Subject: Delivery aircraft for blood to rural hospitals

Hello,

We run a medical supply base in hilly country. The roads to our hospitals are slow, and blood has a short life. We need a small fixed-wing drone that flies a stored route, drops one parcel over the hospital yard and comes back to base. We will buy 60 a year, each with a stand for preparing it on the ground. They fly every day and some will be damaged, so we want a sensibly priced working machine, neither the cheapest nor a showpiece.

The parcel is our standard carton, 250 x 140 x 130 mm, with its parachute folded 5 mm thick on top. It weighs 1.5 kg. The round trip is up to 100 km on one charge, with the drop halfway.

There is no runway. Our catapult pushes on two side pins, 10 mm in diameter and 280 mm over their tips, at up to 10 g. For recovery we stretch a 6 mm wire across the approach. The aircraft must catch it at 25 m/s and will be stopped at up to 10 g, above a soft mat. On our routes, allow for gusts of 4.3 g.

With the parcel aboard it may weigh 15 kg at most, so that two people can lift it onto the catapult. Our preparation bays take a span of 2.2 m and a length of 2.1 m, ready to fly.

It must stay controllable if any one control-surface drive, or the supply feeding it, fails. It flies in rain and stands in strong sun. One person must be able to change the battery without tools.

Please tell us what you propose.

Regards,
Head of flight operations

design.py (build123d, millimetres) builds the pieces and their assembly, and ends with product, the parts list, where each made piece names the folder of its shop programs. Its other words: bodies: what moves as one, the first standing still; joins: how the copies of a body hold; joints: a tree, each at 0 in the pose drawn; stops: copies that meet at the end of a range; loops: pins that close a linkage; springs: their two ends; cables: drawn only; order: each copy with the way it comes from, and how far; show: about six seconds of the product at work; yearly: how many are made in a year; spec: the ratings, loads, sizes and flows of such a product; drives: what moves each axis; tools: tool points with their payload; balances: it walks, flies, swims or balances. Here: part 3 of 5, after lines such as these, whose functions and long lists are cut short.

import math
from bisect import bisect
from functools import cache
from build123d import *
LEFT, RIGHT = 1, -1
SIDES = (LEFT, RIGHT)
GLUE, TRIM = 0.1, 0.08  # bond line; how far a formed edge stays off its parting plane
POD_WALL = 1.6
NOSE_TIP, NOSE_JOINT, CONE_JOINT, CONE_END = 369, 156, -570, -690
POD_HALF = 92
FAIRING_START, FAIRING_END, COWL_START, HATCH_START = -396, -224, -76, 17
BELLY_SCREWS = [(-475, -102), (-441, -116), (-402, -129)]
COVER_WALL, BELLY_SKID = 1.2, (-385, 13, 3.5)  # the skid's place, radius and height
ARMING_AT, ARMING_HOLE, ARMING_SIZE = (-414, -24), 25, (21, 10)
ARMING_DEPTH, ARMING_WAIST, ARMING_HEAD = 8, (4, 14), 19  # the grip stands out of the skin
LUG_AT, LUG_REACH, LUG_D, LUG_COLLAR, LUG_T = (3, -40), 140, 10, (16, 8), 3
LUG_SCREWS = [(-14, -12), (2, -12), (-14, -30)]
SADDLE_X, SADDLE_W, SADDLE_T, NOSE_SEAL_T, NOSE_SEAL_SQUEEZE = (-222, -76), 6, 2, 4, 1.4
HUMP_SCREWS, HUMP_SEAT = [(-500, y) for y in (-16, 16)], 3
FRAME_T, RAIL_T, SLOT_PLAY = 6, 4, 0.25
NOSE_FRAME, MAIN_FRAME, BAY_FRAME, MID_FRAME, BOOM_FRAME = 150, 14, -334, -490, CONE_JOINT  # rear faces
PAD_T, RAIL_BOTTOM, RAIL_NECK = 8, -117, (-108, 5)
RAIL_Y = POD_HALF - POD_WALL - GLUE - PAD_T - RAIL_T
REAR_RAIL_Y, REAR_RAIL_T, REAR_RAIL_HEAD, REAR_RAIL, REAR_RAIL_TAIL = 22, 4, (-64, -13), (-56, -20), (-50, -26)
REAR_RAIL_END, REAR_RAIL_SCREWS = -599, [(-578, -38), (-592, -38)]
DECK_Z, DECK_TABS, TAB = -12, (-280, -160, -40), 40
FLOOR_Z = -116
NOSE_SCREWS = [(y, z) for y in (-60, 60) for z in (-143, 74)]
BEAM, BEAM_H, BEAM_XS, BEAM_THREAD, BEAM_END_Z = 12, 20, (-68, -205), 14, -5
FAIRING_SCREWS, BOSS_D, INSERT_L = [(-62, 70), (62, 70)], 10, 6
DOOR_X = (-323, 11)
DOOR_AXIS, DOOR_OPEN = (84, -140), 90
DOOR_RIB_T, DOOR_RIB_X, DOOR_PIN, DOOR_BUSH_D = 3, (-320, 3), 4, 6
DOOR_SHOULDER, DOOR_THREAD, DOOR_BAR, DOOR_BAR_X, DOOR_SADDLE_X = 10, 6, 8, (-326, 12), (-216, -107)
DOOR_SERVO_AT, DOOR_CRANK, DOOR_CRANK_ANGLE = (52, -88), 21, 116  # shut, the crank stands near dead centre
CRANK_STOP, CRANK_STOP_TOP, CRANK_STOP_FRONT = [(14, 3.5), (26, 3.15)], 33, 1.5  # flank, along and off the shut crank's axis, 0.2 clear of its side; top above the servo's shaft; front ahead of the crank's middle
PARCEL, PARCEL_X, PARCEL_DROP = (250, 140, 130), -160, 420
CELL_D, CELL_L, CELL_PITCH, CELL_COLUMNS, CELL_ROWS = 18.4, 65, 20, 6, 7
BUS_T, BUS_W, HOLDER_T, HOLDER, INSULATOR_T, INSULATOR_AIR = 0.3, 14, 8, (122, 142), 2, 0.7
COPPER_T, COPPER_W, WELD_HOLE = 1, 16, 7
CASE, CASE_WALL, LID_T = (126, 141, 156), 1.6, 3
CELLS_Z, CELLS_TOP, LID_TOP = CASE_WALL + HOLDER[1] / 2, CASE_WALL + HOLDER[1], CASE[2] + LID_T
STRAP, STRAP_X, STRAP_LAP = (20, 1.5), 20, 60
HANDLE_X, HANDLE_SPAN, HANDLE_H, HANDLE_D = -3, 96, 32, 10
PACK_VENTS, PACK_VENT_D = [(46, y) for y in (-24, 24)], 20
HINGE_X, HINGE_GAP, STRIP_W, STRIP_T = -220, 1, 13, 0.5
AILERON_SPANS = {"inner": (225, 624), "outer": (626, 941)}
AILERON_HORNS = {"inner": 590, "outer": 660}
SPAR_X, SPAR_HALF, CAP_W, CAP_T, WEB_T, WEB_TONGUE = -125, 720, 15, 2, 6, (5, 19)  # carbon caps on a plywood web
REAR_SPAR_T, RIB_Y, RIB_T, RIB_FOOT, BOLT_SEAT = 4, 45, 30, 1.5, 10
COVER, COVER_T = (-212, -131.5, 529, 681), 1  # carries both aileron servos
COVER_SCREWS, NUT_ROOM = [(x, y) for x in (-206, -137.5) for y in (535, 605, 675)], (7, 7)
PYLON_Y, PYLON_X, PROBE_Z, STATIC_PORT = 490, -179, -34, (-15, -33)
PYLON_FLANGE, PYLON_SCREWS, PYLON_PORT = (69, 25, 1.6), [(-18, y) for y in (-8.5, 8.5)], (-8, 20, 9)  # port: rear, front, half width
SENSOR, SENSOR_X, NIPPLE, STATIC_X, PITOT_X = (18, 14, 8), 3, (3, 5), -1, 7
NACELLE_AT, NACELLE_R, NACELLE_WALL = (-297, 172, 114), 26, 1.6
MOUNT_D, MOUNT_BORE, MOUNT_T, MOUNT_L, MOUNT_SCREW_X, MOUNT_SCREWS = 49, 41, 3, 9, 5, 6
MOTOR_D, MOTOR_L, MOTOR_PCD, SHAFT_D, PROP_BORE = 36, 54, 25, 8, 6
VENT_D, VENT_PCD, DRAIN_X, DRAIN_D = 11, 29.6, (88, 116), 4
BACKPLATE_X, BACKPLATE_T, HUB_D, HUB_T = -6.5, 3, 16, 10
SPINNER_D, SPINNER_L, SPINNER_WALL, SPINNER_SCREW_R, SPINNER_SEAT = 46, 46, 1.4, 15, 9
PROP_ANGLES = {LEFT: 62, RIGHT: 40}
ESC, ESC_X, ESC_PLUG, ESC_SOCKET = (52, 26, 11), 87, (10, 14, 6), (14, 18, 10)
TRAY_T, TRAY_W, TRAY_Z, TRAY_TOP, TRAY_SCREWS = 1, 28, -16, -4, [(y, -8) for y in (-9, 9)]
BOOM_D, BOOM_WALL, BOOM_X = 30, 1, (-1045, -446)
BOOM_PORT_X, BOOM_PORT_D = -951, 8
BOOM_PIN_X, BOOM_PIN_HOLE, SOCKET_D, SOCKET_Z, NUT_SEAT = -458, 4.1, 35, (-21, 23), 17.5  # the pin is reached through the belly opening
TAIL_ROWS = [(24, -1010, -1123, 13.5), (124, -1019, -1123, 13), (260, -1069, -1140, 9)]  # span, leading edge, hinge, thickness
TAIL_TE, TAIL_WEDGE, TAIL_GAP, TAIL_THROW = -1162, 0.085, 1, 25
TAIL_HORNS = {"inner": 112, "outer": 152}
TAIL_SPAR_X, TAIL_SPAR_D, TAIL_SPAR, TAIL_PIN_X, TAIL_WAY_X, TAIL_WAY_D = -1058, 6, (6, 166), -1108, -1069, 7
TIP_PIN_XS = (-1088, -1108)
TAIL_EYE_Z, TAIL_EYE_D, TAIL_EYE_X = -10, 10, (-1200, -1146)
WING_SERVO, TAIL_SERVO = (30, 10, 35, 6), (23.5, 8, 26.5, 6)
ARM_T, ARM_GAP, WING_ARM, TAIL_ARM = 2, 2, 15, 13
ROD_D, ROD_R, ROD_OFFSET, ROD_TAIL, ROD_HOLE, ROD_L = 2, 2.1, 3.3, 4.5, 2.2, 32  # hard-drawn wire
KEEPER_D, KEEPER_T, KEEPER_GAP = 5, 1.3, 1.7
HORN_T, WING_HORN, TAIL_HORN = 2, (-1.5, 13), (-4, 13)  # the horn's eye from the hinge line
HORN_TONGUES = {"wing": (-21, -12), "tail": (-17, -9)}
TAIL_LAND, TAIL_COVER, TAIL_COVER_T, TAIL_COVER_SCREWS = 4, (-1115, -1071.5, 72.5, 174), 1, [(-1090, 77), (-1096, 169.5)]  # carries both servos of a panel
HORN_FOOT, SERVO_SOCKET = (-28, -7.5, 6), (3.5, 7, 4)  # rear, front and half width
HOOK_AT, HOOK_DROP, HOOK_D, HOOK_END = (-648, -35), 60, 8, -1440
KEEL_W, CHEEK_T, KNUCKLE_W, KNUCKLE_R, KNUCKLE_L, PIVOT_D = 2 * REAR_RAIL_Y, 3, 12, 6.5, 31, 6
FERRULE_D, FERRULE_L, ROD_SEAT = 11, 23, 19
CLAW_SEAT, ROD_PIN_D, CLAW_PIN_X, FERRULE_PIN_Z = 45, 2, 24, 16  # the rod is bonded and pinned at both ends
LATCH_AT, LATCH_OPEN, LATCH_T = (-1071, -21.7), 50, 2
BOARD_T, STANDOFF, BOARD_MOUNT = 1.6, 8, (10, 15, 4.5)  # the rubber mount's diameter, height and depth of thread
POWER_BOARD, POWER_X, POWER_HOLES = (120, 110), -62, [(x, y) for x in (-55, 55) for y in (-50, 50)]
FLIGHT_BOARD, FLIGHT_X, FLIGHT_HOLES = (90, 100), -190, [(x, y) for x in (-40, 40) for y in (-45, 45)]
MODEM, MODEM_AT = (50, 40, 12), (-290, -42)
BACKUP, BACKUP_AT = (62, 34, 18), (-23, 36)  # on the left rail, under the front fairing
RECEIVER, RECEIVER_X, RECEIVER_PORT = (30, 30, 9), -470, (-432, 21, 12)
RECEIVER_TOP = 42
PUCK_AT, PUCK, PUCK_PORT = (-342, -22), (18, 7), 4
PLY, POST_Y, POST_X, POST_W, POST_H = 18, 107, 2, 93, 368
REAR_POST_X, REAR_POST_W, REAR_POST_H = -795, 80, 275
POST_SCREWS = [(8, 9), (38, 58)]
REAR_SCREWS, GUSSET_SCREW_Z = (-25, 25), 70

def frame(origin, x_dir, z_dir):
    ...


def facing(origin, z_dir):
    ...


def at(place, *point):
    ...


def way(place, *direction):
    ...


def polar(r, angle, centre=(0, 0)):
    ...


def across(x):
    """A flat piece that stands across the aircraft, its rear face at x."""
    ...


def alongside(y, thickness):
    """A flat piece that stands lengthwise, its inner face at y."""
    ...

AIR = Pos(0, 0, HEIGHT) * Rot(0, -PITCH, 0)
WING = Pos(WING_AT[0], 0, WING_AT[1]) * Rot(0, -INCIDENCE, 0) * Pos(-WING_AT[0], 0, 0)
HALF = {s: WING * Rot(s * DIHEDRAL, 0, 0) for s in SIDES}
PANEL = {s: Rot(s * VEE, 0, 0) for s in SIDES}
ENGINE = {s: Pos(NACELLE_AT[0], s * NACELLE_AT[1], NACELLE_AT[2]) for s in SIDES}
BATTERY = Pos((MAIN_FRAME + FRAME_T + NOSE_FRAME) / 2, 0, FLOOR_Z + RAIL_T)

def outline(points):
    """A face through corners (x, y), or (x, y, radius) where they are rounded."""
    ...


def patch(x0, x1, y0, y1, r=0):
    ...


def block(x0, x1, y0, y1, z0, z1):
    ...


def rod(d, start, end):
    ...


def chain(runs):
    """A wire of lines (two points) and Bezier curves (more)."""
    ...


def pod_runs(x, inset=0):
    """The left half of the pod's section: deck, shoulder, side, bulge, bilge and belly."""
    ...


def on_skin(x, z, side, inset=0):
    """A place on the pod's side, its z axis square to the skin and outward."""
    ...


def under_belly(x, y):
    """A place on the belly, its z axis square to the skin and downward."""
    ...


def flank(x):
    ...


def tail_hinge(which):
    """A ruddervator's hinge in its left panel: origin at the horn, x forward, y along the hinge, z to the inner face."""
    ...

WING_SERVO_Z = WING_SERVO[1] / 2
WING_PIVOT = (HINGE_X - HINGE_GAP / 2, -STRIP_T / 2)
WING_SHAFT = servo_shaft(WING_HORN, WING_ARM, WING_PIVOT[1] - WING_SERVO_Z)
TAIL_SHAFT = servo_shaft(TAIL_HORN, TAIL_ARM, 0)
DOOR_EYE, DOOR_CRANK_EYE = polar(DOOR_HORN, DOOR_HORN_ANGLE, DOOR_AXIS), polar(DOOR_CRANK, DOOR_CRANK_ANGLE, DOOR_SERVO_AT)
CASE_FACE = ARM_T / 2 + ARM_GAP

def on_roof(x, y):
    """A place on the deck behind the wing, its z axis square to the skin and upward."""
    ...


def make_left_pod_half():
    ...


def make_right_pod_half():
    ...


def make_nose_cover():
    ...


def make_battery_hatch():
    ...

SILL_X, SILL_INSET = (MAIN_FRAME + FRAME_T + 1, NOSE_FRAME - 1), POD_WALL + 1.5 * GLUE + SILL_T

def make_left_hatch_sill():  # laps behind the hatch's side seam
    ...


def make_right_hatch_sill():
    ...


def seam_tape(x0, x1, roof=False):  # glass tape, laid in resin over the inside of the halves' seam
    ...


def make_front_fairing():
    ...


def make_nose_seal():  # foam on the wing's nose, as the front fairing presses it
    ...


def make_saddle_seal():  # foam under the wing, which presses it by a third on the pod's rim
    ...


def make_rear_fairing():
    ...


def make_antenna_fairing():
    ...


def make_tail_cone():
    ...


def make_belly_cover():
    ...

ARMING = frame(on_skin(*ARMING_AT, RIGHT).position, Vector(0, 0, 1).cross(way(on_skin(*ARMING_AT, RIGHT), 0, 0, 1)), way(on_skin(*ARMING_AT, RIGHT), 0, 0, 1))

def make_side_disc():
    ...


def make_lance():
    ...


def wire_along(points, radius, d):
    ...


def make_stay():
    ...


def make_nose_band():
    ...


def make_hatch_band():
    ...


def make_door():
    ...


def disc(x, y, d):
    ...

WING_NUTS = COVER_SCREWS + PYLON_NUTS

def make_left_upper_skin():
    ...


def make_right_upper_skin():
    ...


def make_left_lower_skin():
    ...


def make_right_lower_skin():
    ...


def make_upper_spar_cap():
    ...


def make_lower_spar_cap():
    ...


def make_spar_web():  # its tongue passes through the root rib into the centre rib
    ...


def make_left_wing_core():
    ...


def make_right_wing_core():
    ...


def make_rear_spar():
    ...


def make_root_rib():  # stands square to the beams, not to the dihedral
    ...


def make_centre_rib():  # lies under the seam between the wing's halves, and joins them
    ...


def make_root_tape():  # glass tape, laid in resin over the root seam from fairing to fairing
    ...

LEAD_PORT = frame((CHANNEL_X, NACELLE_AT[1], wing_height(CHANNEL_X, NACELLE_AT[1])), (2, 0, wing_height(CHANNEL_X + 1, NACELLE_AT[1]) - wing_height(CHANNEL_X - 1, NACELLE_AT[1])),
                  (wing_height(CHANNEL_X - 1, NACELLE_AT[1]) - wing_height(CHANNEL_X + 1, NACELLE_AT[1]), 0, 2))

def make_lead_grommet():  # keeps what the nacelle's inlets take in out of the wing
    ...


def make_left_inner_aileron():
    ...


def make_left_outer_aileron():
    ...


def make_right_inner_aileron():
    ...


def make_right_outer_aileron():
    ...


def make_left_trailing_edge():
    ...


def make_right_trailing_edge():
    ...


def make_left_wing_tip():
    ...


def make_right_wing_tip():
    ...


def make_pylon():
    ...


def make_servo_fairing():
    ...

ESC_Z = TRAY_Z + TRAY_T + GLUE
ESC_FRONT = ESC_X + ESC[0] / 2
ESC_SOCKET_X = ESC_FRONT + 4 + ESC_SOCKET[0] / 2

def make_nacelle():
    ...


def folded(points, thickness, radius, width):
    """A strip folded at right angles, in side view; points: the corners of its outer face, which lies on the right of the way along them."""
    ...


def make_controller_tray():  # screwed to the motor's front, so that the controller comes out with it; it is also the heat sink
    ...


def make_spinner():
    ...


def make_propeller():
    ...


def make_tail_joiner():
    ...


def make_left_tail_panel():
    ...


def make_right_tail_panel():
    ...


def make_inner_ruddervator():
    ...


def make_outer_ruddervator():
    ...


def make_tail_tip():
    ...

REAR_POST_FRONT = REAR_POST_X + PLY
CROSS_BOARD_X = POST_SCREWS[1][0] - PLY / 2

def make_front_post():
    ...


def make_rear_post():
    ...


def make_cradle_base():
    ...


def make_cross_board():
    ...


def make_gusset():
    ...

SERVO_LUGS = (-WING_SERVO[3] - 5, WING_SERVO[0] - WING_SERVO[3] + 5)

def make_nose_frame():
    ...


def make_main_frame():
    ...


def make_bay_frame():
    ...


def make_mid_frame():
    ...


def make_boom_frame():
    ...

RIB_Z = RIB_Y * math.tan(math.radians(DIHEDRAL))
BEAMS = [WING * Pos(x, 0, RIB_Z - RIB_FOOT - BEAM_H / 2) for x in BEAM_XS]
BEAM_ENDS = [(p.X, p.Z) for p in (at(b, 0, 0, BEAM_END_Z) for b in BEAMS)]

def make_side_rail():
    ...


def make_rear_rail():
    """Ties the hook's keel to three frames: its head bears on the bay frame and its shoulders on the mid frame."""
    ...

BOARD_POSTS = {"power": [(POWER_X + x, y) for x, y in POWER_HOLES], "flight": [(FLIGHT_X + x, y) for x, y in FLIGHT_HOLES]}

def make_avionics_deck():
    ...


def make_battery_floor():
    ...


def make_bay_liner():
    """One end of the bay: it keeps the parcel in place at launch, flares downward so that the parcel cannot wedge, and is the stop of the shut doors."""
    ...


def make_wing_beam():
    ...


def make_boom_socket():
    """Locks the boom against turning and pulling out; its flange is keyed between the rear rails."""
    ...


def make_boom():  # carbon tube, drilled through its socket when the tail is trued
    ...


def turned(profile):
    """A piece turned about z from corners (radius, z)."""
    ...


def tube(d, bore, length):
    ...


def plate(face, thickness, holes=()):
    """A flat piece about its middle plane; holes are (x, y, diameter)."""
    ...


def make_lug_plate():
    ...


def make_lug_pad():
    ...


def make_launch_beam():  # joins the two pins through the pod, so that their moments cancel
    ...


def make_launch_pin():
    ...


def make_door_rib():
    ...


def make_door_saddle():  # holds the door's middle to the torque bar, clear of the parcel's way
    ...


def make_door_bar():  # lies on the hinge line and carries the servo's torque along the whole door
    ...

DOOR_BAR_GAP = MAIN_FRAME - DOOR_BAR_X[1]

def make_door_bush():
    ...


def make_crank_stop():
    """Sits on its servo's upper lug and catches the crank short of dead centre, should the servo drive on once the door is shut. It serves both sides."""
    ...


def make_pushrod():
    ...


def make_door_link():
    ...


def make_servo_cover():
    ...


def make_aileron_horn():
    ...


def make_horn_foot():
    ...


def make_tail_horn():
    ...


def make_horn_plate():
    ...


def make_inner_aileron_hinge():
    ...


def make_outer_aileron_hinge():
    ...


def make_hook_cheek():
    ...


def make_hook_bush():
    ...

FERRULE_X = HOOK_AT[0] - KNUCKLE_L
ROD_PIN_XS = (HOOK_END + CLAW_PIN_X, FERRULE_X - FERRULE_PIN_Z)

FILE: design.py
def make_hook_rod():  # carbon tube, drilled through its two sockets once it is bonded
    with BuildPart() as hook_rod:
        with BuildSketch(Plane.YZ.offset(HOOK_END + GLUE)):
            Circle(HOOK_D / 2)
            Circle(2, mode=Mode.SUBTRACT)
        extrude(amount=FERRULE_X - FERRULE_L + ROD_SEAT - HOOK_END - 2 * GLUE)
        add([rod(ROD_PIN_D + GLUE, (x, -HOOK_D, 0), (x, HOOK_D, 0)) for x in ROD_PIN_XS], mode=Mode.SUBTRACT)
    return hook_rod.part


CLAW_T = 12


def make_hook_claw():  # its throat lies on the rod's axis, so that the wire pulls the rod and does not bend it
    face = outline([(CLAW_SEAT, 5.2), (CLAW_SEAT - 8, 6), (2, 6, 8), (-11, 14, 10), (-34, 14, 14), (-34, -13, 16), (0, -42, 1.5), (5, -36, 1.5),
                    (-24.5, -6, 6), (-24.5, 4.5, 4.4), (-15, 4.5, 6), (-3, -6, 8), (CLAW_SEAT - 8, -6), (CLAW_SEAT, -5.2)])
    with BuildPart() as claw:
        add(plate(face, CLAW_T, [(CLAW_PIN_X, 0, ROD_PIN_D + GLUE)]))
        add(rod(HOOK_D + GLUE, (0, 0, 0), (CLAW_SEAT, 0, 0)), mode=Mode.SUBTRACT)
    return claw.part


def make_latch_finger():
    toe, leg = LATCH_AT[1] - HOOK_AT[1] + HOOK_D / 2 + 0.05, -HOOK_D / 2 - 0.6
    face = outline([(4, -4, 4), (4, 5, 3), (leg, 7, 1), (leg, toe, 1), (4, toe), (4, toe + 3.5, 1), (leg - 5, toe + 5, 4), (leg - 5, 4.5, 4), (-2.2, -4, 4)])
    return plate(face - patch(-1.6, 1.6, -1.6, 1.6), LATCH_T)


TAIL_EYE_L, TAIL_EYE_HOLE = TAIL_EYE_X[1] - TAIL_EYE_X[0] - 0.2, (4, 6)


def make_tail_eye():
    r = TAIL_EYE_D / 2
    with BuildPart() as eye:
        add(turned([(0, 0), (r - 2, 0), (r, 2), (r, TAIL_EYE_L - 0.5), (r - 0.5, TAIL_EYE_L), (0, TAIL_EYE_L)]))
        add(rod(TAIL_EYE_HOLE[0], (0, -r, TAIL_EYE_HOLE[1]), (0, r, TAIL_EYE_HOLE[1])), mode=Mode.SUBTRACT)
    return eye.part


PROBE_D, PROBE_BORE, PROBE_L = 4, 2, 30


def make_air_probe():
    return tube(PROBE_D, PROBE_BORE, PROBE_L)


# ---- Drive. Motor parts lie along z, which points forward from the nacelle's rim
MOTOR_SCREWS = [polar(MOTOR_PCD / 2, 45 + 90 * k) for k in range(4)]
VENTS = [polar(VENT_PCD / 2, 90 * k) for k in range(4)]
MOUNT_HOLES = [polar(1, 360 * k / MOUNT_SCREWS) for k in range(MOUNT_SCREWS)]
SHAFT_END = BACKPLATE_X - BACKPLATE_T - HUB_T - 10


def make_motor_mount():
    r, bore = MOUNT_D / 2, MOUNT_BORE / 2
    with BuildPart() as mount:
        add(turned([(5, -MOUNT_T), (NACELLE_R, -MOUNT_T), (NACELLE_R, 0), (r, 0), (r, MOUNT_L - 0.5), (r - 0.5, MOUNT_L), (bore, MOUNT_L), (bore, 0), (5, 0)]))
        with Locations(MOTOR_SCREWS):
            Hole(1.7, MOUNT_L)
        with Locations(VENTS):
            Hole(VENT_D / 2, MOUNT_L)
        add([rod(2.5, (0, 0, MOUNT_SCREW_X), (30 * x, 30 * y, MOUNT_SCREW_X)) for x, y in MOUNT_HOLES], mode=Mode.SUBTRACT)
    return mount.part


def make_spinner_backplate():
    return plate(Face(Wire.make_circle(NACELLE_R)), BACKPLATE_T, [(0, 0, PROP_BORE + 0.03), (0, SPINNER_SCREW_R, 2.5), (0, -SPINNER_SCREW_R, 2.5)])


TRAY_THREAD, TERMINAL_Z = 5, 8


def make_motor_stator():  # the bell turns inside a fixed, vented can, whose leads leave at the far end
    r, s, end = MOTOR_D / 2, SHAFT_D / 2 + 0.03, MOTOR_L - TRAY_THREAD - 1
    with BuildPart() as stator:
        add(turned([(s, 0), (r, 0), (r, MOTOR_L), (0, MOTOR_L), (0, end), (r - 0.8, end), (r - 0.8, 6.5), (7, 8), (7, end - 6), (s, end - 6)]))
        with BuildSketch(Plane.XY.offset(11)):
            with PolarLocations(10, 12):
                Rectangle(7.6, 3.2)
        extrude(amount=end - 20)
        with Locations(VENTS):
            Hole(VENT_D / 2, 9)
        with Locations(MOTOR_SCREWS):
            Hole(1.5, 6)
        add([rod(9, (x, 2, end - 1), (x, 2, MOTOR_L)) for x in (-11.5, 11.5)], mode=Mode.SUBTRACT)
        add([rod(3, (*p, MOTOR_L), (*p, MOTOR_L - TRAY_THREAD - 0.5)) for p in TRAY_SCREWS], mode=Mode.SUBTRACT)
    return stator.part


def make_motor_rotor():
    r, s, end = MOTOR_D / 2 - 1.4, SHAFT_D / 2, MOTOR_L - TRAY_THREAD - 2
    return turned([(0, SHAFT_END), (PROP_BORE / 2, SHAFT_END), (PROP_BORE / 2, BACKPLATE_X), (s, BACKPLATE_X), (s, end - 4.9), (7, end - 4.9), (14.4, end - 4),
                   (14.4, 9), (r, 9), (r, end - 3), (r - 4, end), (0, end)])


def make_motor_controller():  # its plug slides into the socket as the motor goes in
    with BuildPart() as controller:
        add(unit(*ESC))
        add(block(0, ESC[0] / 2 + ESC_PLUG[0], -ESC_PLUG[1] / 2, ESC_PLUG[1] / 2, 2, 2 + ESC_PLUG[2]))
    return controller.part


def make_controller_socket():
    with BuildPart() as socket:
        add(unit(*ESC_SOCKET))
        add(block(-ESC_SOCKET[0], ESC_FRONT + ESC_PLUG[0] + GLUE - ESC_SOCKET_X, -ESC_PLUG[1] / 2 - GLUE, ESC_PLUG[1] / 2 + GLUE, 2 - GLUE, 2 + ESC_PLUG[2] + GLUE), mode=Mode.SUBTRACT)
    return socket.part


# ---- Battery
CELL_XS = [((CELL_COLUMNS - 1) / 2 - k) * CELL_PITCH for k in range(CELL_COLUMNS)]  # from the link at the front to the terminals at the rear
CELL_ZS = [(k - (CELL_ROWS - 1) / 2) * CELL_PITCH for k in range(CELL_ROWS)]
CELL_START, BUS_HALF, BUS_TAB = INSULATOR_T / 2 + INSULATOR_AIR + BUS_T, CELL_ZS[-1] + BUS_W / 2, HOLDER[1] / 2 + 10
HOLDER_YS = (CELL_START + 2 + HOLDER_T / 2, CELL_START + CELL_L - 2 - HOLDER_T / 2)
COPPER_Y = CELL_START + CELL_L + BUS_T
MONITOR, MONITOR_X = (84, 70, 8), -4
PACK_SOCKET, PACK_PLUG, SOCKET_X, PLUG_DEPTH = (20, 28, 12), (22, 24, 8), -28, 8


def make_battery_case():
    length, width, height = CASE
    rails, frames, inside = RAIL_Y - 0.5, (NOSE_FRAME - MAIN_FRAME - FRAME_T - 1) / 2, length / 2 - CASE_WALL
    with BuildPart() as case:
        with BuildSketch():
            RectangleRounded(length, width, 2)
        extrude(amount=height)
        for plane, half, reach, offset in ((Plane.YZ, width / 2, rails, length / 2 - 15), (Plane.XZ, length / 2, frames, width / 2 - 25)):  # guides, with a lead-in
            with BuildSketch(plane.offset(offset), plane.offset(-offset)):
                add(outline([(-half + 1, 0), (half - 1, 0), (reach, 25), (reach, height), (-reach, height), (-reach, 25)]))
            extrude(amount=1.2, both=True)
        with BuildSketch(Plane.XY.offset(CASE_WALL)):
            Rectangle(2 * inside, width - 2 * CASE_WALL)
        extrude(amount=height, mode=Mode.SUBTRACT)
        with BuildSketch(Plane.XY.offset(CASE_WALL)):  # ribs that hold the insulator, and keep the banks off it
            add([patch(e * (inside - 1.8), e * (inside + 0.5), s * (INSULATOR_T / 2 + GLUE), s * (HOLDER_YS[0] - HOLDER_T / 2 - GLUE)) for e in SIDES for s in SIDES])
        extrude(amount=HOLDER[1] - 1)
    return case.part


HANDLE_FEET = [(HANDLE_X, s * HANDLE_SPAN / 2) for s in SIDES]


def make_battery_lid():
    with BuildPart() as lid:
        with BuildSketch():
            RectangleRounded(CASE[0], CASE[1], 2)
            add(patch(SOCKET_X - 4, SOCKET_X + 4, -9, 9, 3), mode=Mode.SUBTRACT)  # the socket covers this way for its leads
            for places, d in ((PACK_VENTS, PACK_VENT_D), (HANDLE_FEET, 4.3)):
                with Locations(places):
                    Circle(d / 2, mode=Mode.SUBTRACT)
        extrude(amount=LID_T)
    return lid.part


def make_cell_holder():
    x, z = HOLDER[0] / 2, HOLDER[1] / 2
    return plate(patch(-x, x, -z, z, 3), HOLDER_T, [(x, z, CELL_D + GLUE) for x in CELL_XS for z in CELL_ZS])


def make_bus_plate():
    return plate(patch(-(CELL_PITCH + BUS_W) / 2, (CELL_PITCH + BUS_W) / 2, -BUS_HALF, BUS_HALF, 4), BUS_T)


def make_terminal_bar():
    return plate(patch(-BUS_W / 2, BUS_W / 2, -BUS_HALF, BUS_HALF, 2), BUS_T)


def make_collector():
    """Soldered on a terminal bar, whose current it carries; the welder reaches the bar through its holes."""
    return plate(patch(-COPPER_W / 2, COPPER_W / 2, -BUS_HALF, BUS_TAB, 2), COPPER_T, [(0, z, WELD_HOLE) for z in CELL_ZS])


LINK_HALF, LINK_LEG = COPPER_Y - GLUE / 2, BUS_TAB - HOLDER[1] / 2 - GLUE


def make_link_bar():
    """Joins the two banks in series across their top; it is soldered to its collectors before they go on the cells."""
    return folded([(-LINK_HALF, LINK_LEG), (-LINK_HALF, 0), (LINK_HALF, 0), (LINK_HALF, LINK_LEG)], COPPER_T, COPPER_T, COPPER_W)


def make_bank_insulator():
    x, z = HOLDER[0] / 2, HOLDER[1] / 2
    return plate(patch(-x, x, -z, z, 3), INSULATOR_T)


def make_battery_handle():
    y, r = HANDLE_SPAN / 2, HANDLE_D / 2
    with BuildPart() as handle:
        add(wire_along([(0, -y, 0), (0, -y, HANDLE_H - r), (0, y, HANDLE_H - r), (0, y, 0)], 12, HANDLE_D))
        add([rod(4, (0, s * y, 0), (0, s * y, 10)) for s in SIDES], mode=Mode.SUBTRACT)
    return handle.part


def board(size, holes):
    with BuildPart() as bare:
        with BuildSketch():
            Rectangle(*size)
            with Locations(holes):
                Circle(1.6, mode=Mode.SUBTRACT)
        extrude(amount=BOARD_T)
    return bare.part


def make_power_board():
    return board(POWER_BOARD, POWER_HOLES)


def make_flight_board():
    return board(FLIGHT_BOARD, FLIGHT_HOLES)


# ---- Bought parts
def unit(length, width, height):
    with BuildPart() as case:
        with BuildSketch():
            RectangleRounded(length, width, 2)
        extrude(amount=height)
    return case.part


def servo_case(size, lugs=False, socket=None):
    length, thick, high, shaft = size
    with BuildPart() as case:
        add(block(-shaft, length - shaft, -thick / 2, thick / 2, -CASE_FACE - high, -CASE_FACE))
        if lugs:
            add(block(SERVO_LUGS[0] - 3.5, SERVO_LUGS[1] + 3.5, -thick / 2, thick / 2, DOOR_SERVO_SEAT, DOOR_SERVO_SEAT + 2))
            with Locations([(x, 0) for x in SERVO_LUGS]):
                Hole(1.7, high)
        (out, wide, deep), base = SERVO_SOCKET, -CASE_FACE - high
        if socket == "end":
            add(block(0, length - shaft + out, -deep / 2, deep / 2, base + 5, base + 5 + wide))
            add(block(length - shaft, length - shaft + out, 0.4 - deep / 2, deep / 2 - 0.4, base + 5.4, base + 4.6 + wide), mode=Mode.SUBTRACT)
        if socket == "base":
            add(block(0.5, 0.5 + wide, -deep / 2, deep / 2, base - out, base + 1))
        Hole(2.53, CASE_FACE + 5)
    return case.part


DOOR_PLANE = DOOR_RIB_X[0] + DOOR_RIB_T / 2
DOOR_SERVO_SEAT = BAY_FRAME + FRAME_T - DOOR_PLANE


def servo_arm(length):
    with BuildPart() as arm:
        with BuildSketch():
            add(outline([(-3.6, -3.8, 3.2), (length + 3.2, -3, 2.8), (length + 3.2, 3, 2.8), (-3.6, 3.8, 3.2)]))
            with Locations((length, 0)):
                Circle(ROD_HOLE / 2, mode=Mode.SUBTRACT)
        extrude(amount=ARM_T / 2, both=True)
        add(rod(5, (0, 0, 0), (0, 0, -CASE_FACE - 4.9)))
    return arm.part


def make_latch_output():
    with BuildPart() as output:
        add([rod(5, (0, 0, -LATCH_T / 2), (0, 0, -CASE_FACE - 4.9)), block(-1.55, 1.55, -1.55, 1.55, -LATCH_T, LATCH_T / 2 - 0.1)])
        Hole(1, 6)
    return output.part


def make_arming_socket():
    with BuildPart() as socket:
        add(rod(ARMING_HOLE - 0.2, (0, 0, -0.3), (0, 0, -16)))
        Box(*ARMING_SIZE, 2 * ARMING_DEPTH, mode=Mode.SUBTRACT)
    return socket.part


def make_arming_plug():
    length, width = ARMING_SIZE
    with BuildPart() as plug:
        with BuildSketch(Plane.XY.offset(-ARMING_DEPTH)):
            RectangleRounded(length, width, 1)
        extrude(amount=ARMING_DEPTH + ARMING_HEAD)
        with BuildSketch(Plane.XZ):  # a waist for finger and thumb, and an eye for the lanyard
            add([patch(s * (length / 2 - 4), s * length, *ARMING_WAIST, 3) for s in SIDES])
            with Locations((0, ARMING_WAIST[1])):
                Circle(2)
        extrude(amount=width, both=True, mode=Mode.SUBTRACT)
    return plug.part


def make_airspeed_sensor():
    with BuildPart() as sensor:
        add(Pos(SENSOR_X, 0) * unit(*SENSOR))
        add([rod(NIPPLE[0], (x, 0, 1), (x, 0, -NIPPLE[1])) for x in (STATIC_X, PITOT_X)])
        add([rod(1.6, (x, 0, 2), (x, 0, -NIPPLE[1])) for x in (STATIC_X, PITOT_X)], mode=Mode.SUBTRACT)
    return sensor.part


def make_board_mount():
    d, high, deep = BOARD_MOUNT
    return turned([(1.5, 0), (d / 2, 0), (d / 2, high), (1.5, high), (1.5, high - deep), (0, high - deep), (0, deep), (1.5, deep)])


def make_modem_antenna():
    return turned([(0, 0), (PUCK[0] / 2, 0), (PUCK[0] / 2, PUCK[1], 2), (0, PUCK[1])])


def make_grommet():
    """As it sits in the boom's wall."""
    r = BOOM_D / 2
    with BuildPart() as grommet:
        add(rod(BOOM_PORT_D + 3, (0, 0, -r + 3), (0, 0, -r - 1)))
        add(rod(BOOM_D, (-10, 0, 0), (10, 0, 0)) - rod(BOOM_D - 2 * BOOM_WALL, (-10, 0, 0), (10, 0, 0)), mode=Mode.SUBTRACT)
        add(rod(BOOM_PORT_D, (0, 0, -r + 3), (0, 0, -r - 1)))
        Hole(2.5, BOOM_D)
    return grommet.part


def make_battery_socket():
    with BuildPart() as socket:
        add(unit(*PACK_SOCKET))
        grip = PACK_PLUG[1] / 2 - 0.025
        add(block(-PACK_SOCKET[0], PLUG_DEPTH - PACK_SOCKET[0] / 2, -grip, grip, 2, 2 + PACK_PLUG[2]), mode=Mode.SUBTRACT)
    return socket.part


def make_battery_plug():
    with BuildPart() as plug:
        Box(*PACK_PLUG, align=(Align.CENTER, Align.CENTER, Align.MIN))
    return plug.part


def webbing(half, z0, z1):
    """A strap's run round a box that is open at z1."""
    width, thick = STRAP
    out = math.copysign(thick, z0 - z1)
    with BuildPart() as strap:
        with BuildSketch(Plane.YZ):
            add(outline([(-half - thick, z1), (-half - thick, z0 + out, thick), (half + thick, z0 + out, thick), (half + thick, z1), (half, z1), (half, z0), (-half, z0), (-half, z1)]))
        extrude(amount=width / 2, both=True)
    return strap.part


STRAP_Y = CASE[1] / 2 + 0.2


def make_battery_strap():
    """Stays in the pod, bonded under the floor."""
    return webbing(STRAP_Y, -RAIL_T, LID_TOP - 5)


def make_strap_flap():
    return webbing(STRAP_Y + STRAP[1], LID_TOP, LID_TOP - 5 - STRAP_LAP)

def make_parcel():
    with BuildPart() as parcel:
        Box(*PARCEL, align=(Align.CENTER, Align.CENTER, Align.MIN))
        with BuildSketch(Plane.XY.offset(PARCEL[2])):  # the folded parachute
            RectangleRounded(180, 84, 6)
        extrude(amount=5)
    return parcel.part


def screw(d, length, head, high, key, domed=False, shoulder=None):
    neck = [(d / 2, -shoulder[1]), (shoulder[0] / 2, -shoulder[1]), (shoulder[0] / 2, 0)] if shoulder else [(d / 2, 0)]
    crown = [(head / 2, 0.15 * high), (0.44 * head, 0.5 * high), (0.27 * head, high)] if domed else [(head / 2, 0.9 * high), (head / 2 - 0.1 * high, high)]
    with BuildPart() as body:
        add(turned([(0, -length), (0.38 * d, -length), (d / 2, -length + 0.12 * d), *neck, (head / 2, 0), *crown, (0, high)]))
        with BuildSketch(Plane.XY.offset(high)):
            RegularPolygon(key / 2, 6, major_radius=False)
        extrude(amount=-0.55 * high, mode=Mode.SUBTRACT)
    return body.part


def cap_screw(d, length):
    head, key = {2: (3.8, 1.5), 2.5: (4.5, 2), 3: (5.5, 2.5), 4: (7, 3), 5: (8.5, 4)}[d]
    return screw(d, length, head, d, key)


def button_screw(d, length):
    return screw(d, length, 1.9 * d, 0.55 * d, {2.5: 1.5, 3: 2, 4: 2.5}[d], domed=True)


def nut(d, flats, high):
    with BuildPart() as body:
        with BuildSketch():
            RegularPolygon(flats / 2, 6, major_radius=False)
            Circle(d / 2, mode=Mode.SUBTRACT)
        extrude(amount=high)
    return body.part


def dowel(d, length):
    return turned([(0, 0), (0.4 * d, 0), (d / 2, 0.1 * d), (d / 2, length - 0.1 * d), (0.4 * d, length), (0, length)])


def make_cell():
    return turned([(0, 0), (CELL_D / 2, 0), (CELL_D / 2, CELL_L - 1.2), (3.3, CELL_L - 1.2), (3.3, CELL_L), (0, CELL_L)])


# ---- Places
X, Y, Z = Vector(1, 0, 0), Vector(0, 1, 0), Vector(0, 0, 1)
SIDE_NAMES = {LEFT: "left", RIGHT: "right"}


def sided(v, side):
    return Vector(v.X, side * v.Y, v.Z)


def linkage(name, side, hinge, ahead, along, shaft, arm_eye, horn_eye):
    """A servo, its arm and its pushrod, from points and directions on the left side."""
    hinge, ahead, along, shaft, arm_eye, horn_eye = (sided(v, side) for v in (hinge, ahead, along, shaft, arm_eye, horn_eye))
    return {"name": f"{SIDE_NAMES[side]} {name}", "side": side, "hinge": hinge, "along": along, "eye": horn_eye,
            "case": frame(shaft, ahead, along), "arm": frame(shaft, arm_eye - shaft, along), "rod": frame(arm_eye, horn_eye - arm_eye, along)}


def surface_linkage(name, side, place, out, shaft, arm, eye, land):
    """place: on the hinge line at the horn; out: 1 or -1, the side of it that the horn stands on; land: where the fairing sits."""
    ahead, outward = sided(way(place, 1, 0, 0), side), sided(way(place, 0, 0, out), side)
    link = linkage(name, side, place.position, way(place, 1, 0, 0), way(place, 0, 1, 0), at(place, shaft[0], 0, out * shaft[1]),
                   at(place, shaft[0], 0, out * (shaft[1] + arm)), at(place, eye[0], 0, out * eye[1]))
    return {**link, "out": outward, "horn": frame(link["hinge"], ahead, ahead.cross(outward)), "fairing": frame(sided(at(place, shaft[0], 0, out * land), side), ahead, outward)}


AILERONS = [surface_linkage(f"{which} aileron", s, HALF[LEFT] * Pos(WING_PIVOT[0], y, WING_PIVOT[1]), -1, (WING_SHAFT, WING_PIVOT[1] - WING_SERVO_Z), WING_ARM, WING_HORN, WING_PIVOT[1] + 2 * GLUE + COVER_T)
            for s in SIDES for which, y in AILERON_HORNS.items()]
RUDDERVATORS = [surface_linkage(f"{which} ruddervator", s, PANEL[LEFT] * tail_hinge(which), 1, (TAIL_SHAFT, 0), TAIL_ARM, TAIL_HORN, TAIL_LAND + 2 * GLUE + TAIL_COVER_T) for s in SIDES for which in TAIL_HORNS]
DOORS = [linkage("door", s, Vector(DOOR_PLANE, *DOOR_AXIS), Z, X, Vector(DOOR_PLANE, *DOOR_SERVO_AT), Vector(DOOR_PLANE, *DOOR_CRANK_EYE), Vector(DOOR_PLANE, *DOOR_EYE)) for s in SIDES]
LINKS = AILERONS + RUDDERVATORS + DOORS
FLIPPED = {LEFT: PANEL[LEFT], RIGHT: PANEL[RIGHT] * Rot(180, 0, 0)}  # symmetric tail pieces serve both sides
MOTORS = {s: ENGINE[s] * frame((0, 0, 0), Y, X) for s in SIDES}
PROPS = {s: ENGINE[s] * frame((BACKPLATE_X, 0, 0), (0, *polar(1, PROP_ANGLES[s])), -X) for s in SIDES}
LATCH = frame((LATCH_AT[0], 0, LATCH_AT[1]), Y, -X)
PYLONS = {s: HALF[s] * Pos(PYLON_X, s * PYLON_Y, -GLUE) for s in SIDES}
DOOR_MIDDLE = sum(DOOR_X) / 2
PARCEL_Z = max(v.Z for v in chain(pod_runs(PARCEL_X, POD_WALL)[-2:]).intersect(Axis((PARCEL_X, PARCEL[1] / 2, 0), (0, 0, -1))).vertices())
DECK_TOP = DECK_Z + RAIL_T
BOARD_Z = {"power": DECK_TOP + STANDOFF, "flight": DECK_TOP + BOARD_MOUNT[1]}
HUMP_SEATS = [on_roof(*p) for p in reversed(HUMP_SCREWS)]
TAIL_SEATS = [PANEL[s] * Pos(x, s * y, TAIL_LAND) for s in SIDES for x, y in TAIL_COVER_SCREWS]
TAPES = {"Front": SILL_X, "Rear": (BOOM_FRAME + FRAME_T + 1, MID_FRAME - 1), "Roof": (MID_FRAME + FRAME_T + 1, FAIRING_START - 2, True)}
BELLY_SEATS = [on_skin(*p, s) for s in SIDES for p in BELLY_SCREWS]
DOOR_SEATS = [facing((x, s * DOOR_AXIS[0], DOOR_AXIS[1]), X * end) for s in SIDES for x, end in ((BAY_FRAME + FRAME_T, 1), (MAIN_FRAME, -1))]
LUG_FACE = POD_HALF + GLUE + LUG_T
CHEEK_FACE = KEEL_W / 2 + CHEEK_T
CELLS = [(s, column, z) for s in SIDES for column in range(CELL_COLUMNS) for z in CELL_ZS]
BUS_PLATES = [(s, column) for s in SIDES for column in range(CELL_COLUMNS - 1)]  # each joins a column to the next; those of odd columns lie outside, as do the banks' terminals
TERMINALS = [(s, column) for s in SIDES for column in (0, CELL_COLUMNS - 1)]
PLUG_AT = BATTERY * Pos(SOCKET_X - PACK_SOCKET[0] / 2 + PLUG_DEPTH - PACK_PLUG[0] / 2, 0, LID_TOP + 2)
RECEIVER_AT = Vector(RECEIVER_X, 0, RECEIVER_TOP - RECEIVER[2])


def sideways(x, y, z):
    """On a face at y, pointing away from the middle plane."""
    return frame((x, y, z), X, (0, math.copysign(1, y), 0))


def in_side_view(y):
    """A flat piece drawn in side view, its middle plane at y."""
    return Plane.XZ.offset(-y).location


def cell_place(side, column, z):
    outward = (column % 2 == 0) == (side == LEFT)
    return BATTERY * frame((CELL_XS[column], side * (CELL_START + CELL_L * (not outward)), CELLS_Z + z), X, Y * (side if outward else -side))


def bus_place(side, column):
    return BATTERY * Pos(CELL_XS[column] - CELL_PITCH / 2, 0, CELLS_Z) * in_side_view(side * (CELL_START + (CELL_L + BUS_T / 2 if column % 2 else -BUS_T / 2)))


def horn_plate_place(side, which):
    middle = at(tail_hinge(which), sum(HORN_TONGUES["tail"]) / 2 + 1, 0, 0)
    normal = Vector(-TAIL_WEDGE, 0, -1).normalized()
    origin = Vector(middle.X, middle.Y, -flank(middle.X)) + normal * (0.5 + GLUE)
    return frame(sided(at(PANEL[LEFT], *origin), side), sided(way(PANEL[LEFT], 1, 0, -TAIL_WEDGE), side), sided(way(PANEL[LEFT], *normal), side))


if __name__ == "__main__":
    post, pod_rail, rear_rail, beam, lug_plate, lug_pad, launch_pin = make_front_post(), make_side_rail(), make_rear_rail(), make_wing_beam(), make_lug_plate(), make_lug_pad(), make_launch_pin()
    door, door_rib, door_bush, door_link, pushrod, fairing = make_door(), make_door_rib(), make_door_bush(), make_door_link(), make_pushrod(), make_servo_fairing()
    rear_spar, root_rib, aileron_horn, tail_horn, horn_plate, tail_tip = make_rear_spar(), make_root_rib(), make_aileron_horn(), make_tail_horn(), make_horn_plate(), make_tail_tip()
    nacelle, mount, backplate, spinner, propeller, stator, rotor = make_nacelle(), make_motor_mount(), make_spinner_backplate(), make_spinner(), make_propeller(), make_motor_stator(), make_motor_rotor()
    cell, holder, bus_plate, terminal_bar, cheek, hook_bush = make_cell(), make_cell_holder(), make_bus_plate(), make_terminal_bar(), make_hook_cheek(), make_hook_bush()
    wing_servo, tail_servo, door_servo = servo_case(WING_SERVO), servo_case(TAIL_SERVO, socket="end"), servo_case(WING_SERVO, lugs=True)
    wing_arm, tail_arm, door_arm = servo_arm(WING_ARM), servo_arm(TAIL_ARM), servo_arm(DOOR_CRANK)
    inner_ruddervator, outer_ruddervator = make_inner_ruddervator(), make_outer_ruddervator()
    cradle_screw, m3x6, m3x8, m4x10, m4x16 = screw(4.8, 38, 9.1, 3.9, 3, domed=True), button_screw(3, 6), button_screw(3, 8), button_screw(4, 10), button_screw(4, 16)
    insert, rivet_nut = turned([(1.5, -INSERT_L), (2, -INSERT_L), (2, 0), (1.5, 0)]), tube(5, 3, 6)
    door_saddle, door_bar, spar_web, pylon, sensor, collector = make_door_saddle(), make_door_bar(), make_spar_web(), make_pylon(), make_airspeed_sensor(), make_collector()
    crank_stop = make_crank_stop()
    assembly = Compound(children=[
        Location() * make_cradle_base(),  # Cradle base-1
        *[alongside(s * POST_Y, PLY) * post for s in SIDES],  # Front post
        across(REAR_POST_X) * make_rear_post(),  # Rear post-1
        Pos(0, 0, PLY) * across(CROSS_BOARD_X) * make_cross_board(),  # Cross board-1
        Pos(REAR_POST_FRONT, 0, PLY) * in_side_view(PLY / 2) * make_gusset(),  # Gusset-1
        *[sideways(x, s * (POST_Y + PLY), z) * cradle_screw for s in SIDES for x, z in POST_SCREWS],  # Cradle screw
        *[facing((REAR_POST_X, y, z), -X) * cradle_screw for y, z in [(0, GUSSET_SCREW_Z), *((y, PLY / 2) for y in REAR_SCREWS)]],  # Cradle screw
        AIR * make_left_pod_half(),  # Left pod half-1
        AIR * make_right_pod_half(),  # Right pod half-1
        AIR * make_nose_cover(),  # Nose cover-1
        AIR * make_battery_hatch(),  # Battery hatch-1
        AIR * make_left_hatch_sill(),  # Left hatch sill-1
        AIR * make_right_hatch_sill(),  # Right hatch sill-1
        AIR * seam_tape(*TAPES["Front"]),  # Front seam tape-1
        AIR * seam_tape(*TAPES["Rear"]),  # Rear seam tape-1
        AIR * seam_tape(*TAPES["Roof"]),  # Roof seam tape-1
        AIR * make_front_fairing(),  # Front fairing-1
        AIR * make_rear_fairing(),  # Rear fairing-1
        AIR * make_antenna_fairing(),  # Antenna fairing-1
        AIR * make_tail_cone(),  # Tail cone-1
        AIR * make_belly_cover(),  # Belly cover-1
        AIR * make_side_disc(),  # Side disc-1
        AIR * make_lance(),  # Lance-1
        AIR * make_stay(),  # Stay-1
        AIR * make_nose_band(),  # Nose band-1
        AIR * make_hatch_band(),  # Hatch band-1
        *[AIR * seat * Pos(0, 0, COVER_WALL + 0.18) * m3x8 for seat in BELLY_SEATS],  # Cover screw
        *[AIR * seat * Pos(0, 0, HUMP_SEAT) * m3x8 for seat in HUMP_SEATS],  # Cover screw
        *[AIR * seat * Pos(0, 0, -6.1) * rivet_nut for seat in BELLY_SEATS + HUMP_SEATS],  # Rivet nut
        AIR * across(NOSE_FRAME) * make_nose_frame(),  # Nose frame-1
        AIR * across(MAIN_FRAME) * make_main_frame(),  # Main frame-1
        AIR * across(BAY_FRAME) * make_bay_frame(),  # Bay frame-1
        AIR * across(MID_FRAME) * make_mid_frame(),  # Mid frame-1
        AIR * across(BOOM_FRAME) * make_boom_frame(),  # Boom frame-1
        *[AIR * alongside(s * RAIL_Y, RAIL_T) * pod_rail for s in SIDES],  # Side rail
        *[AIR * alongside(s * REAR_RAIL_Y, REAR_RAIL_T) * rear_rail for s in SIDES],  # Rear rail
        *[AIR * sideways(x, s * (REAR_RAIL_Y + REAR_RAIL_T), z) * m4x10 for s in SIDES for x, z in REAR_RAIL_SCREWS],  # Rail screw
        AIR * Pos(0, 0, DECK_Z) * make_avionics_deck(),  # Avionics deck-1
        AIR * Pos(0, 0, FLOOR_Z) * make_battery_floor(),  # Battery floor-1
        *[AIR * Pos(PARCEL_X, 0, 0) * Rot(0, 0, turn) * make_bay_liner() for turn in (0, 180)],  # Bay liner
        *[AIR * place * beam for place in BEAMS],  # Wing beam
        *[AIR * sideways(x, s * (RAIL_Y + RAIL_T), z) * m4x16 for s in SIDES for x, z in BEAM_ENDS],  # Beam screw
        *[AIR * facing((NOSE_JOINT, *p), -X) * insert for p in NOSE_SCREWS],  # Insert
        *[AIR * facing((MAIN_FRAME, *p), X) * insert for p in FAIRING_SCREWS],  # Insert
        *[AIR * facing((NOSE_FRAME, *p), -X) * button_screw(3, 12) for p in NOSE_SCREWS],  # Frame screw
        *[AIR * facing((MAIN_FRAME + FRAME_T, *p), X) * button_screw(3, 12) for p in FAIRING_SCREWS],  # Frame screw
        AIR * Pos(LUG_AT[0], 0, LUG_AT[1]) * make_launch_beam(),  # Launch beam-1
        *[AIR * in_side_view(s * (RAIL_Y + RAIL_T + PAD_T / 2)) * lug_pad for s in SIDES],  # Lug pad
        *[AIR * in_side_view(s * (LUG_FACE - LUG_T / 2)) * lug_plate for s in SIDES],  # Lug plate
        *[AIR * sideways(LUG_AT[0], s * LUG_FACE, LUG_AT[1]) * launch_pin for s in SIDES],  # Launch pin
        *[AIR * sideways(x, s * LUG_FACE, z) * button_screw(4, 12) for s in SIDES for x, z in LUG_SCREWS],  # Lug screw
        *[AIR * Pos(DOOR_MIDDLE, 0, 0) * Rot(0, 0, 90 - 90 * s) * door for s in SIDES],  # Door
        *[AIR * frame((x + DOOR_RIB_T / 2, 0, 0), Y * s, X * s) * door_rib for s in SIDES for x in DOOR_RIB_X],  # Door rib
        *[AIR * frame((x, 0, 0), Y * s, X * s) * door_saddle for s in SIDES for x in DOOR_SADDLE_X],  # Door saddle
        *[AIR * frame((DOOR_BAR_X[0], s * DOOR_AXIS[0], DOOR_AXIS[1]), Y, X) * door_bar for s in SIDES],  # Door bar
        *[AIR * seat * door_bush for seat in DOOR_SEATS],  # Door bush
        *[AIR * seat * facing((0, 0, DOOR_BAR_GAP - DOOR_SHOULDER), -Z) * screw(3, DOOR_SHOULDER + DOOR_THREAD, 7, 3, 2, shoulder=(DOOR_PIN, DOOR_SHOULDER)) for seat in DOOR_SEATS],  # Door pivot
        *[AIR * link["case"] * door_servo for link in DOORS],  # Door servo
        *[AIR * link["arm"] * door_arm for link in DOORS],  # Door crank
        *[AIR * link["rod"] * door_link for link in DOORS],  # Door link
        *[AIR * link["case"] * crank_stop for link in DOORS],  # Crank stop
        *[AIR * link["case"] * Pos(SERVO_LUGS[0], 0, DOOR_SERVO_SEAT + 2) * button_screw(3, 14) for link in DOORS],  # Servo screw
        *[AIR * link["case"] * Pos(SERVO_LUGS[1], 0, CRANK_STOP_FRONT) * button_screw(3, 25) for link in DOORS],  # Stop screw
        *[AIR * link["case"] * facing((x, 0, DOOR_SERVO_SEAT - FRAME_T), -Z) * nut(3, 5.5, 4) for link in DOORS for x in SERVO_LUGS],  # Servo nut
        AIR * Pos(PARCEL_X, 0, PARCEL_Z) * make_parcel(),  # Parcel-1
        AIR * BATTERY * make_battery_case(),  # Battery case-1
        AIR * BATTERY * Pos(0, 0, CASE[2]) * make_battery_lid(),  # Battery lid-1
        AIR * BATTERY * Pos(STRAP_X, 0, 0) * make_battery_strap(),  # Battery strap-1
        AIR * BATTERY * Pos(STRAP_X, 0, 0) * make_strap_flap(),  # Strap flap-1
        AIR * BATTERY * Pos(HANDLE_X, 0, LID_TOP) * make_battery_handle(),  # Battery handle-1
        *[AIR * BATTERY * facing((*p, CASE[2]), -Z) * m4x10 for p in HANDLE_FEET],  # Handle screw
        *[AIR * BATTERY * Pos(*p, LID_TOP + 0.2) * plate(disc(0, 0, PACK_VENT_D + 6), 0.4) for p in PACK_VENTS],  # Vent membrane
        *[AIR * cell_place(*c) * cell for c in CELLS],  # Cell
        *[AIR * BATTERY * Pos(0, 0, CELLS_Z) * in_side_view(s * y) * holder for s in SIDES for y in HOLDER_YS],  # Cell holder
        *[AIR * bus_place(*b) * bus_plate for b in BUS_PLATES],  # Bus plate
        *[AIR * BATTERY * Pos(CELL_XS[column], 0, CELLS_Z) * in_side_view(s * (COPPER_Y - BUS_T / 2)) * terminal_bar for s, column in TERMINALS],  # Terminal bar
        *[AIR * BATTERY * Pos(CELL_XS[column], 0, CELLS_Z) * in_side_view(s * (COPPER_Y + COPPER_T / 2)) * collector for s, column in TERMINALS],  # Collector
        AIR * BATTERY * Pos(CELL_XS[0], 0, CELLS_TOP + GLUE) * Rot(0, 0, 90) * make_link_bar(),  # Link bar-1
        AIR * BATTERY * Pos(0, 0, CELLS_Z) * in_side_view(0) * make_bank_insulator(),  # Bank insulator-1
        AIR * BATTERY * Pos(MONITOR_X, 0, CELLS_TOP + GLUE) * unit(*MONITOR),  # Battery monitor-1
        AIR * BATTERY * Pos(SOCKET_X, 0, LID_TOP) * make_battery_socket(),  # Battery socket-1
        AIR * PLUG_AT * make_battery_plug(),  # Battery plug-1
        AIR * Pos(POWER_X, 0, BOARD_Z["power"]) * make_power_board(),  # Power board-1
        AIR * Pos(FLIGHT_X, 0, BOARD_Z["flight"]) * make_flight_board(),  # Flight board-1
        *[AIR * Pos(*p, DECK_TOP) * nut(3, 5.5, STANDOFF) for p in BOARD_POSTS["power"]],  # Board spacer
        *[AIR * Pos(*p, DECK_TOP) * make_board_mount() for p in BOARD_POSTS["flight"]],  # Board mount
        *[AIR * facing((*p, DECK_Z), -Z) * m3x8 for posts in BOARD_POSTS.values() for p in posts],  # Deck screw
        *[AIR * Pos(*p, BOARD_Z[name] + BOARD_T) * button_screw(3, 5) for name, posts in BOARD_POSTS.items() for p in posts],  # Board screw
        AIR * Pos(*MODEM_AT, DECK_TOP) * unit(*MODEM),  # Modem-1
        AIR * frame((BACKUP_AT[0], RAIL_Y, BACKUP_AT[1]), X, -Y) * unit(*BACKUP),  # Backup battery-1
        AIR * under_belly(*PUCK_AT) * make_modem_antenna(),  # Modem antenna-1
        AIR * Pos(RECEIVER_AT) * unit(*RECEIVER),  # Satellite receiver-1
        AIR * ARMING * make_arming_socket(),  # Arming socket-1
        AIR * ARMING * make_arming_plug(),  # Arming plug-1
        AIR * HALF[LEFT] * make_left_upper_skin(),  # Left upper skin-1
        AIR * HALF[RIGHT] * make_right_upper_skin(),  # Right upper skin-1
        AIR * HALF[LEFT] * make_left_lower_skin(),  # Left lower skin-1
        AIR * HALF[RIGHT] * make_right_lower_skin(),  # Right lower skin-1
        AIR * HALF[LEFT] * make_left_wing_core(),  # Left wing core-1
        AIR * HALF[RIGHT] * make_right_wing_core(),  # Right wing core-1
        AIR * HALF[LEFT] * make_left_trailing_edge(),  # Left trailing edge-1
        AIR * HALF[RIGHT] * make_right_trailing_edge(),  # Right trailing edge-1
        AIR * HALF[LEFT] * make_left_wing_tip(),  # Left wing tip-1
        AIR * HALF[RIGHT] * make_right_wing_tip(),  # Right wing tip-1
        AIR * HALF[LEFT] * make_left_inner_aileron(),  # Left inner aileron-1
        AIR * HALF[LEFT] * make_left_outer_aileron(),  # Left outer aileron-1
        AIR * HALF[RIGHT] * make_right_inner_aileron(),  # Right inner aileron-1
        AIR * HALF[RIGHT] * make_right_outer_aileron(),  # Right outer aileron-1
        AIR * WING * Pos(SPAR_X, 0, 0) * make_upper_spar_cap(),  # Upper spar cap-1
        AIR * WING * Pos(SPAR_X, 0, 0) * make_lower_spar_cap(),  # Lower spar cap-1
        *[AIR * HALF[s] * frame((SPAR_X, 0, 0), Y * s, X * s) * spar_web for s in SIDES],  # Spar web
        AIR * WING * make_centre_rib(),  # Centre rib-1
        AIR * make_root_tape(),  # Root tape-1
        AIR * make_nose_seal(),  # Nose seal-1
        *[AIR * HALF[s] * Pos(0, s * (POD_HALF - POD_WALL / 2), -SADDLE_T / 2) * make_saddle_seal() for s in SIDES],  # Saddle seal
        *[AIR * HALF[s] * frame((HINGE_X + REAR_SPAR_T * (s == RIGHT), 0, 0), Y * s, X * s) * rear_spar for s in SIDES],  # Rear spar
        *[AIR * WING * Pos(0, s * RIB_Y, RIB_Z) * root_rib for s in SIDES],  # Root rib
        *[AIR * WING * Pos(x, s * RIB_Y, RIB_Z + BOLT_SEAT) * tube(10, 5.3, 1) for s in SIDES for x in BEAM_XS],  # Wing washer
        *[AIR * WING * Pos(x, s * RIB_Y, RIB_Z + BOLT_SEAT + 1) * cap_screw(5, 25) for s in SIDES for x in BEAM_XS],  # Wing bolt
        *[AIR * HALF[s] * Pos(WING_PIVOT[0], min(s * y for y in AILERON_SPANS["inner"]), WING_PIVOT[1] - GLUE / 2) * make_inner_aileron_hinge() for s in SIDES],  # Inner aileron hinge
        *[AIR * HALF[s] * Pos(WING_PIVOT[0], min(s * y for y in AILERON_SPANS["outer"]), WING_PIVOT[1] - GLUE / 2) * make_outer_aileron_hinge() for s in SIDES],  # Outer aileron hinge
        *[AIR * HALF[s] * Pos(0, 0, -GLUE - COVER_T / 2) * Rot(180 * (s == RIGHT), 0, 0) * make_servo_cover() for s in SIDES],  # Servo cover
        *[AIR * HALF[s] * Pos(x, s * y, 0) * rivet_nut for s in SIDES for x, y in WING_NUTS],  # Rivet nut
        *[AIR * HALF[s] * facing((x, s * y, -GLUE - COVER_T), -Z) * m3x6 for s in SIDES for x, y in COVER_SCREWS],  # Servo cover screw
        *[AIR * link["case"] * wing_servo for link in AILERONS],  # Wing servo
        *[AIR * link["arm"] * wing_arm for link in AILERONS],  # Wing servo arm
        *[AIR * link["horn"] * aileron_horn for link in AILERONS],  # Aileron horn
        *[AIR * frame(link["hinge"], way(link["fairing"], 1, 0, 0), link["out"]) * Pos(0, 0, 0.5 + GLUE - STRIP_T / 2) * make_horn_foot() for link in AILERONS],  # Horn foot
        *[AIR * link["rod"] * pushrod for link in AILERONS + RUDDERVATORS],  # Pushrod
        *[AIR * facing(eye, -link["along"]) * Pos(0, 0, KEEPER_GAP) * tube(KEEPER_D, ROD_D, KEEPER_T) for link in LINKS for eye in (link["rod"].position, link["eye"])],  # Rod keeper
        *[AIR * link["fairing"] * fairing for link in AILERONS],  # Wing servo fairing
        *[AIR * PYLONS[s] * pylon for s in SIDES],  # Pylon
        *[AIR * PYLONS[s] * facing((x, s * y, -PYLON_FLANGE[2]), -Z) * m3x6 for s in SIDES for x, y in PYLON_SCREWS],  # Pylon screw
        *[AIR * PYLONS[s] * facing((PITOT_X + 3, 0, PROBE_Z + 5), X) * make_air_probe() for s in SIDES],  # Air probe
        *[AIR * PYLONS[s] * sensor for s in SIDES],  # Airspeed sensor
        *[AIR * ENGINE[s] * nacelle for s in SIDES],  # Nacelle
        *[AIR * HALF[s] * Pos(0, (s - 1) * NACELLE_AT[1], 0) * LEAD_PORT * make_lead_grommet() for s in SIDES],  # Lead grommet
        *[AIR * ENGINE[s] * make_controller_tray() for s in SIDES],  # Controller tray
        *[AIR * ENGINE[s] * facing((MOTOR_L + TRAY_T, *p), X) * m3x6 for s in SIDES for p in TRAY_SCREWS],  # Tray screw
        *[AIR * ENGINE[s] * Pos(ESC_X, 0, ESC_Z) * make_motor_controller() for s in SIDES],  # Motor controller
        *[AIR * ENGINE[s] * Pos(ESC_SOCKET_X, 0, ESC_Z) * make_controller_socket() for s in SIDES],  # Controller socket
        *[AIR * MOTORS[s] * mount for s in SIDES],  # Motor mount
        *[AIR * MOTORS[s] * stator for s in SIDES],  # Motor stator
        *[AIR * MOTORS[s] * rotor for s in SIDES],  # Motor rotor
        *[AIR * MOTORS[s] * facing((*p, -MOUNT_T), -Z) * m3x8 for s in SIDES for p in MOTOR_SCREWS],  # Motor screw
        *[AIR * MOTORS[s] * facing((NACELLE_R * x, NACELLE_R * y, MOUNT_SCREW_X), (x, y, 0)) * button_screw(2.5, 6) for s in SIDES for x, y in MOUNT_HOLES],  # Nacelle screw
        *[AIR * PROPS[s] * Pos(0, 0, BACKPLATE_T / 2) * backplate for s in SIDES],  # Spinner backplate
        *[AIR * PROPS[s] * Pos(0, 0, BACKPLATE_T) * propeller for s in SIDES],  # Propeller
        *[AIR * PROPS[s] * Pos(0, 0, BACKPLATE_T + HUB_T) * tube(12, 6.4, 1.6) for s in SIDES],  # Propeller washer
        *[AIR * PROPS[s] * Pos(0, 0, BACKPLATE_T + HUB_T + 1.6) * nut(6, 10, 7) for s in SIDES],  # Propeller nut
        *[AIR * PROPS[s] * Pos(0, 0, BACKPLATE_T) * spinner for s in SIDES],  # Spinner
        *[AIR * PROPS[s] * Pos(0, y, BACKPLATE_T + SPINNER_SEAT) * cap_screw(2.5, 12) for s in SIDES for y in (SPINNER_SCREW_R, -SPINNER_SCREW_R)],  # Spinner screw
        AIR * make_boom(),  # Boom-1
        AIR * make_boom_socket(),  # Boom socket-1
        AIR * facing((BOOM_PIN_X, 0, SOCKET_Z[0]), -Z) * cap_screw(4, 45),  # Boom pin-1
        AIR * Pos(BOOM_PIN_X, 0, NUT_SEAT) * nut(4, 7, 5),  # Boom nut-1
        AIR * Pos(BOOM_PORT_X, 0, 0) * make_grommet(),  # Grommet-1
        AIR * make_tail_joiner(),  # Tail joiner-1
        AIR * PANEL[LEFT] * make_left_tail_panel(),  # Left tail panel-1
        AIR * PANEL[RIGHT] * make_right_tail_panel(),  # Right tail panel-1
        *[AIR * FLIPPED[s] * tail_tip for s in SIDES],  # Tail tip
        *[AIR * FLIPPED[s] * inner_ruddervator for s in SIDES],  # Inner ruddervator
        *[AIR * FLIPPED[s] * outer_ruddervator for s in SIDES],  # Outer ruddervator
        *[AIR * FLIPPED[s] * facing((TAIL_SPAR_X, TAIL_SPAR[0], 0), Y) * tube(TAIL_SPAR_D, 4, TAIL_SPAR[1] - TAIL_SPAR[0]) for s in SIDES],  # Tail spar

        *[AIR * FLIPPED[s] * facing((x, y, 0), Y) * dowel(3, 20) for s in SIDES for x, y in [(TAIL_PIN_X, TAIL_ROWS[0][0] - 10), *((x, TAIL_ROWS[-1][0] - 12) for x in TIP_PIN_XS)]],  # Tail pin
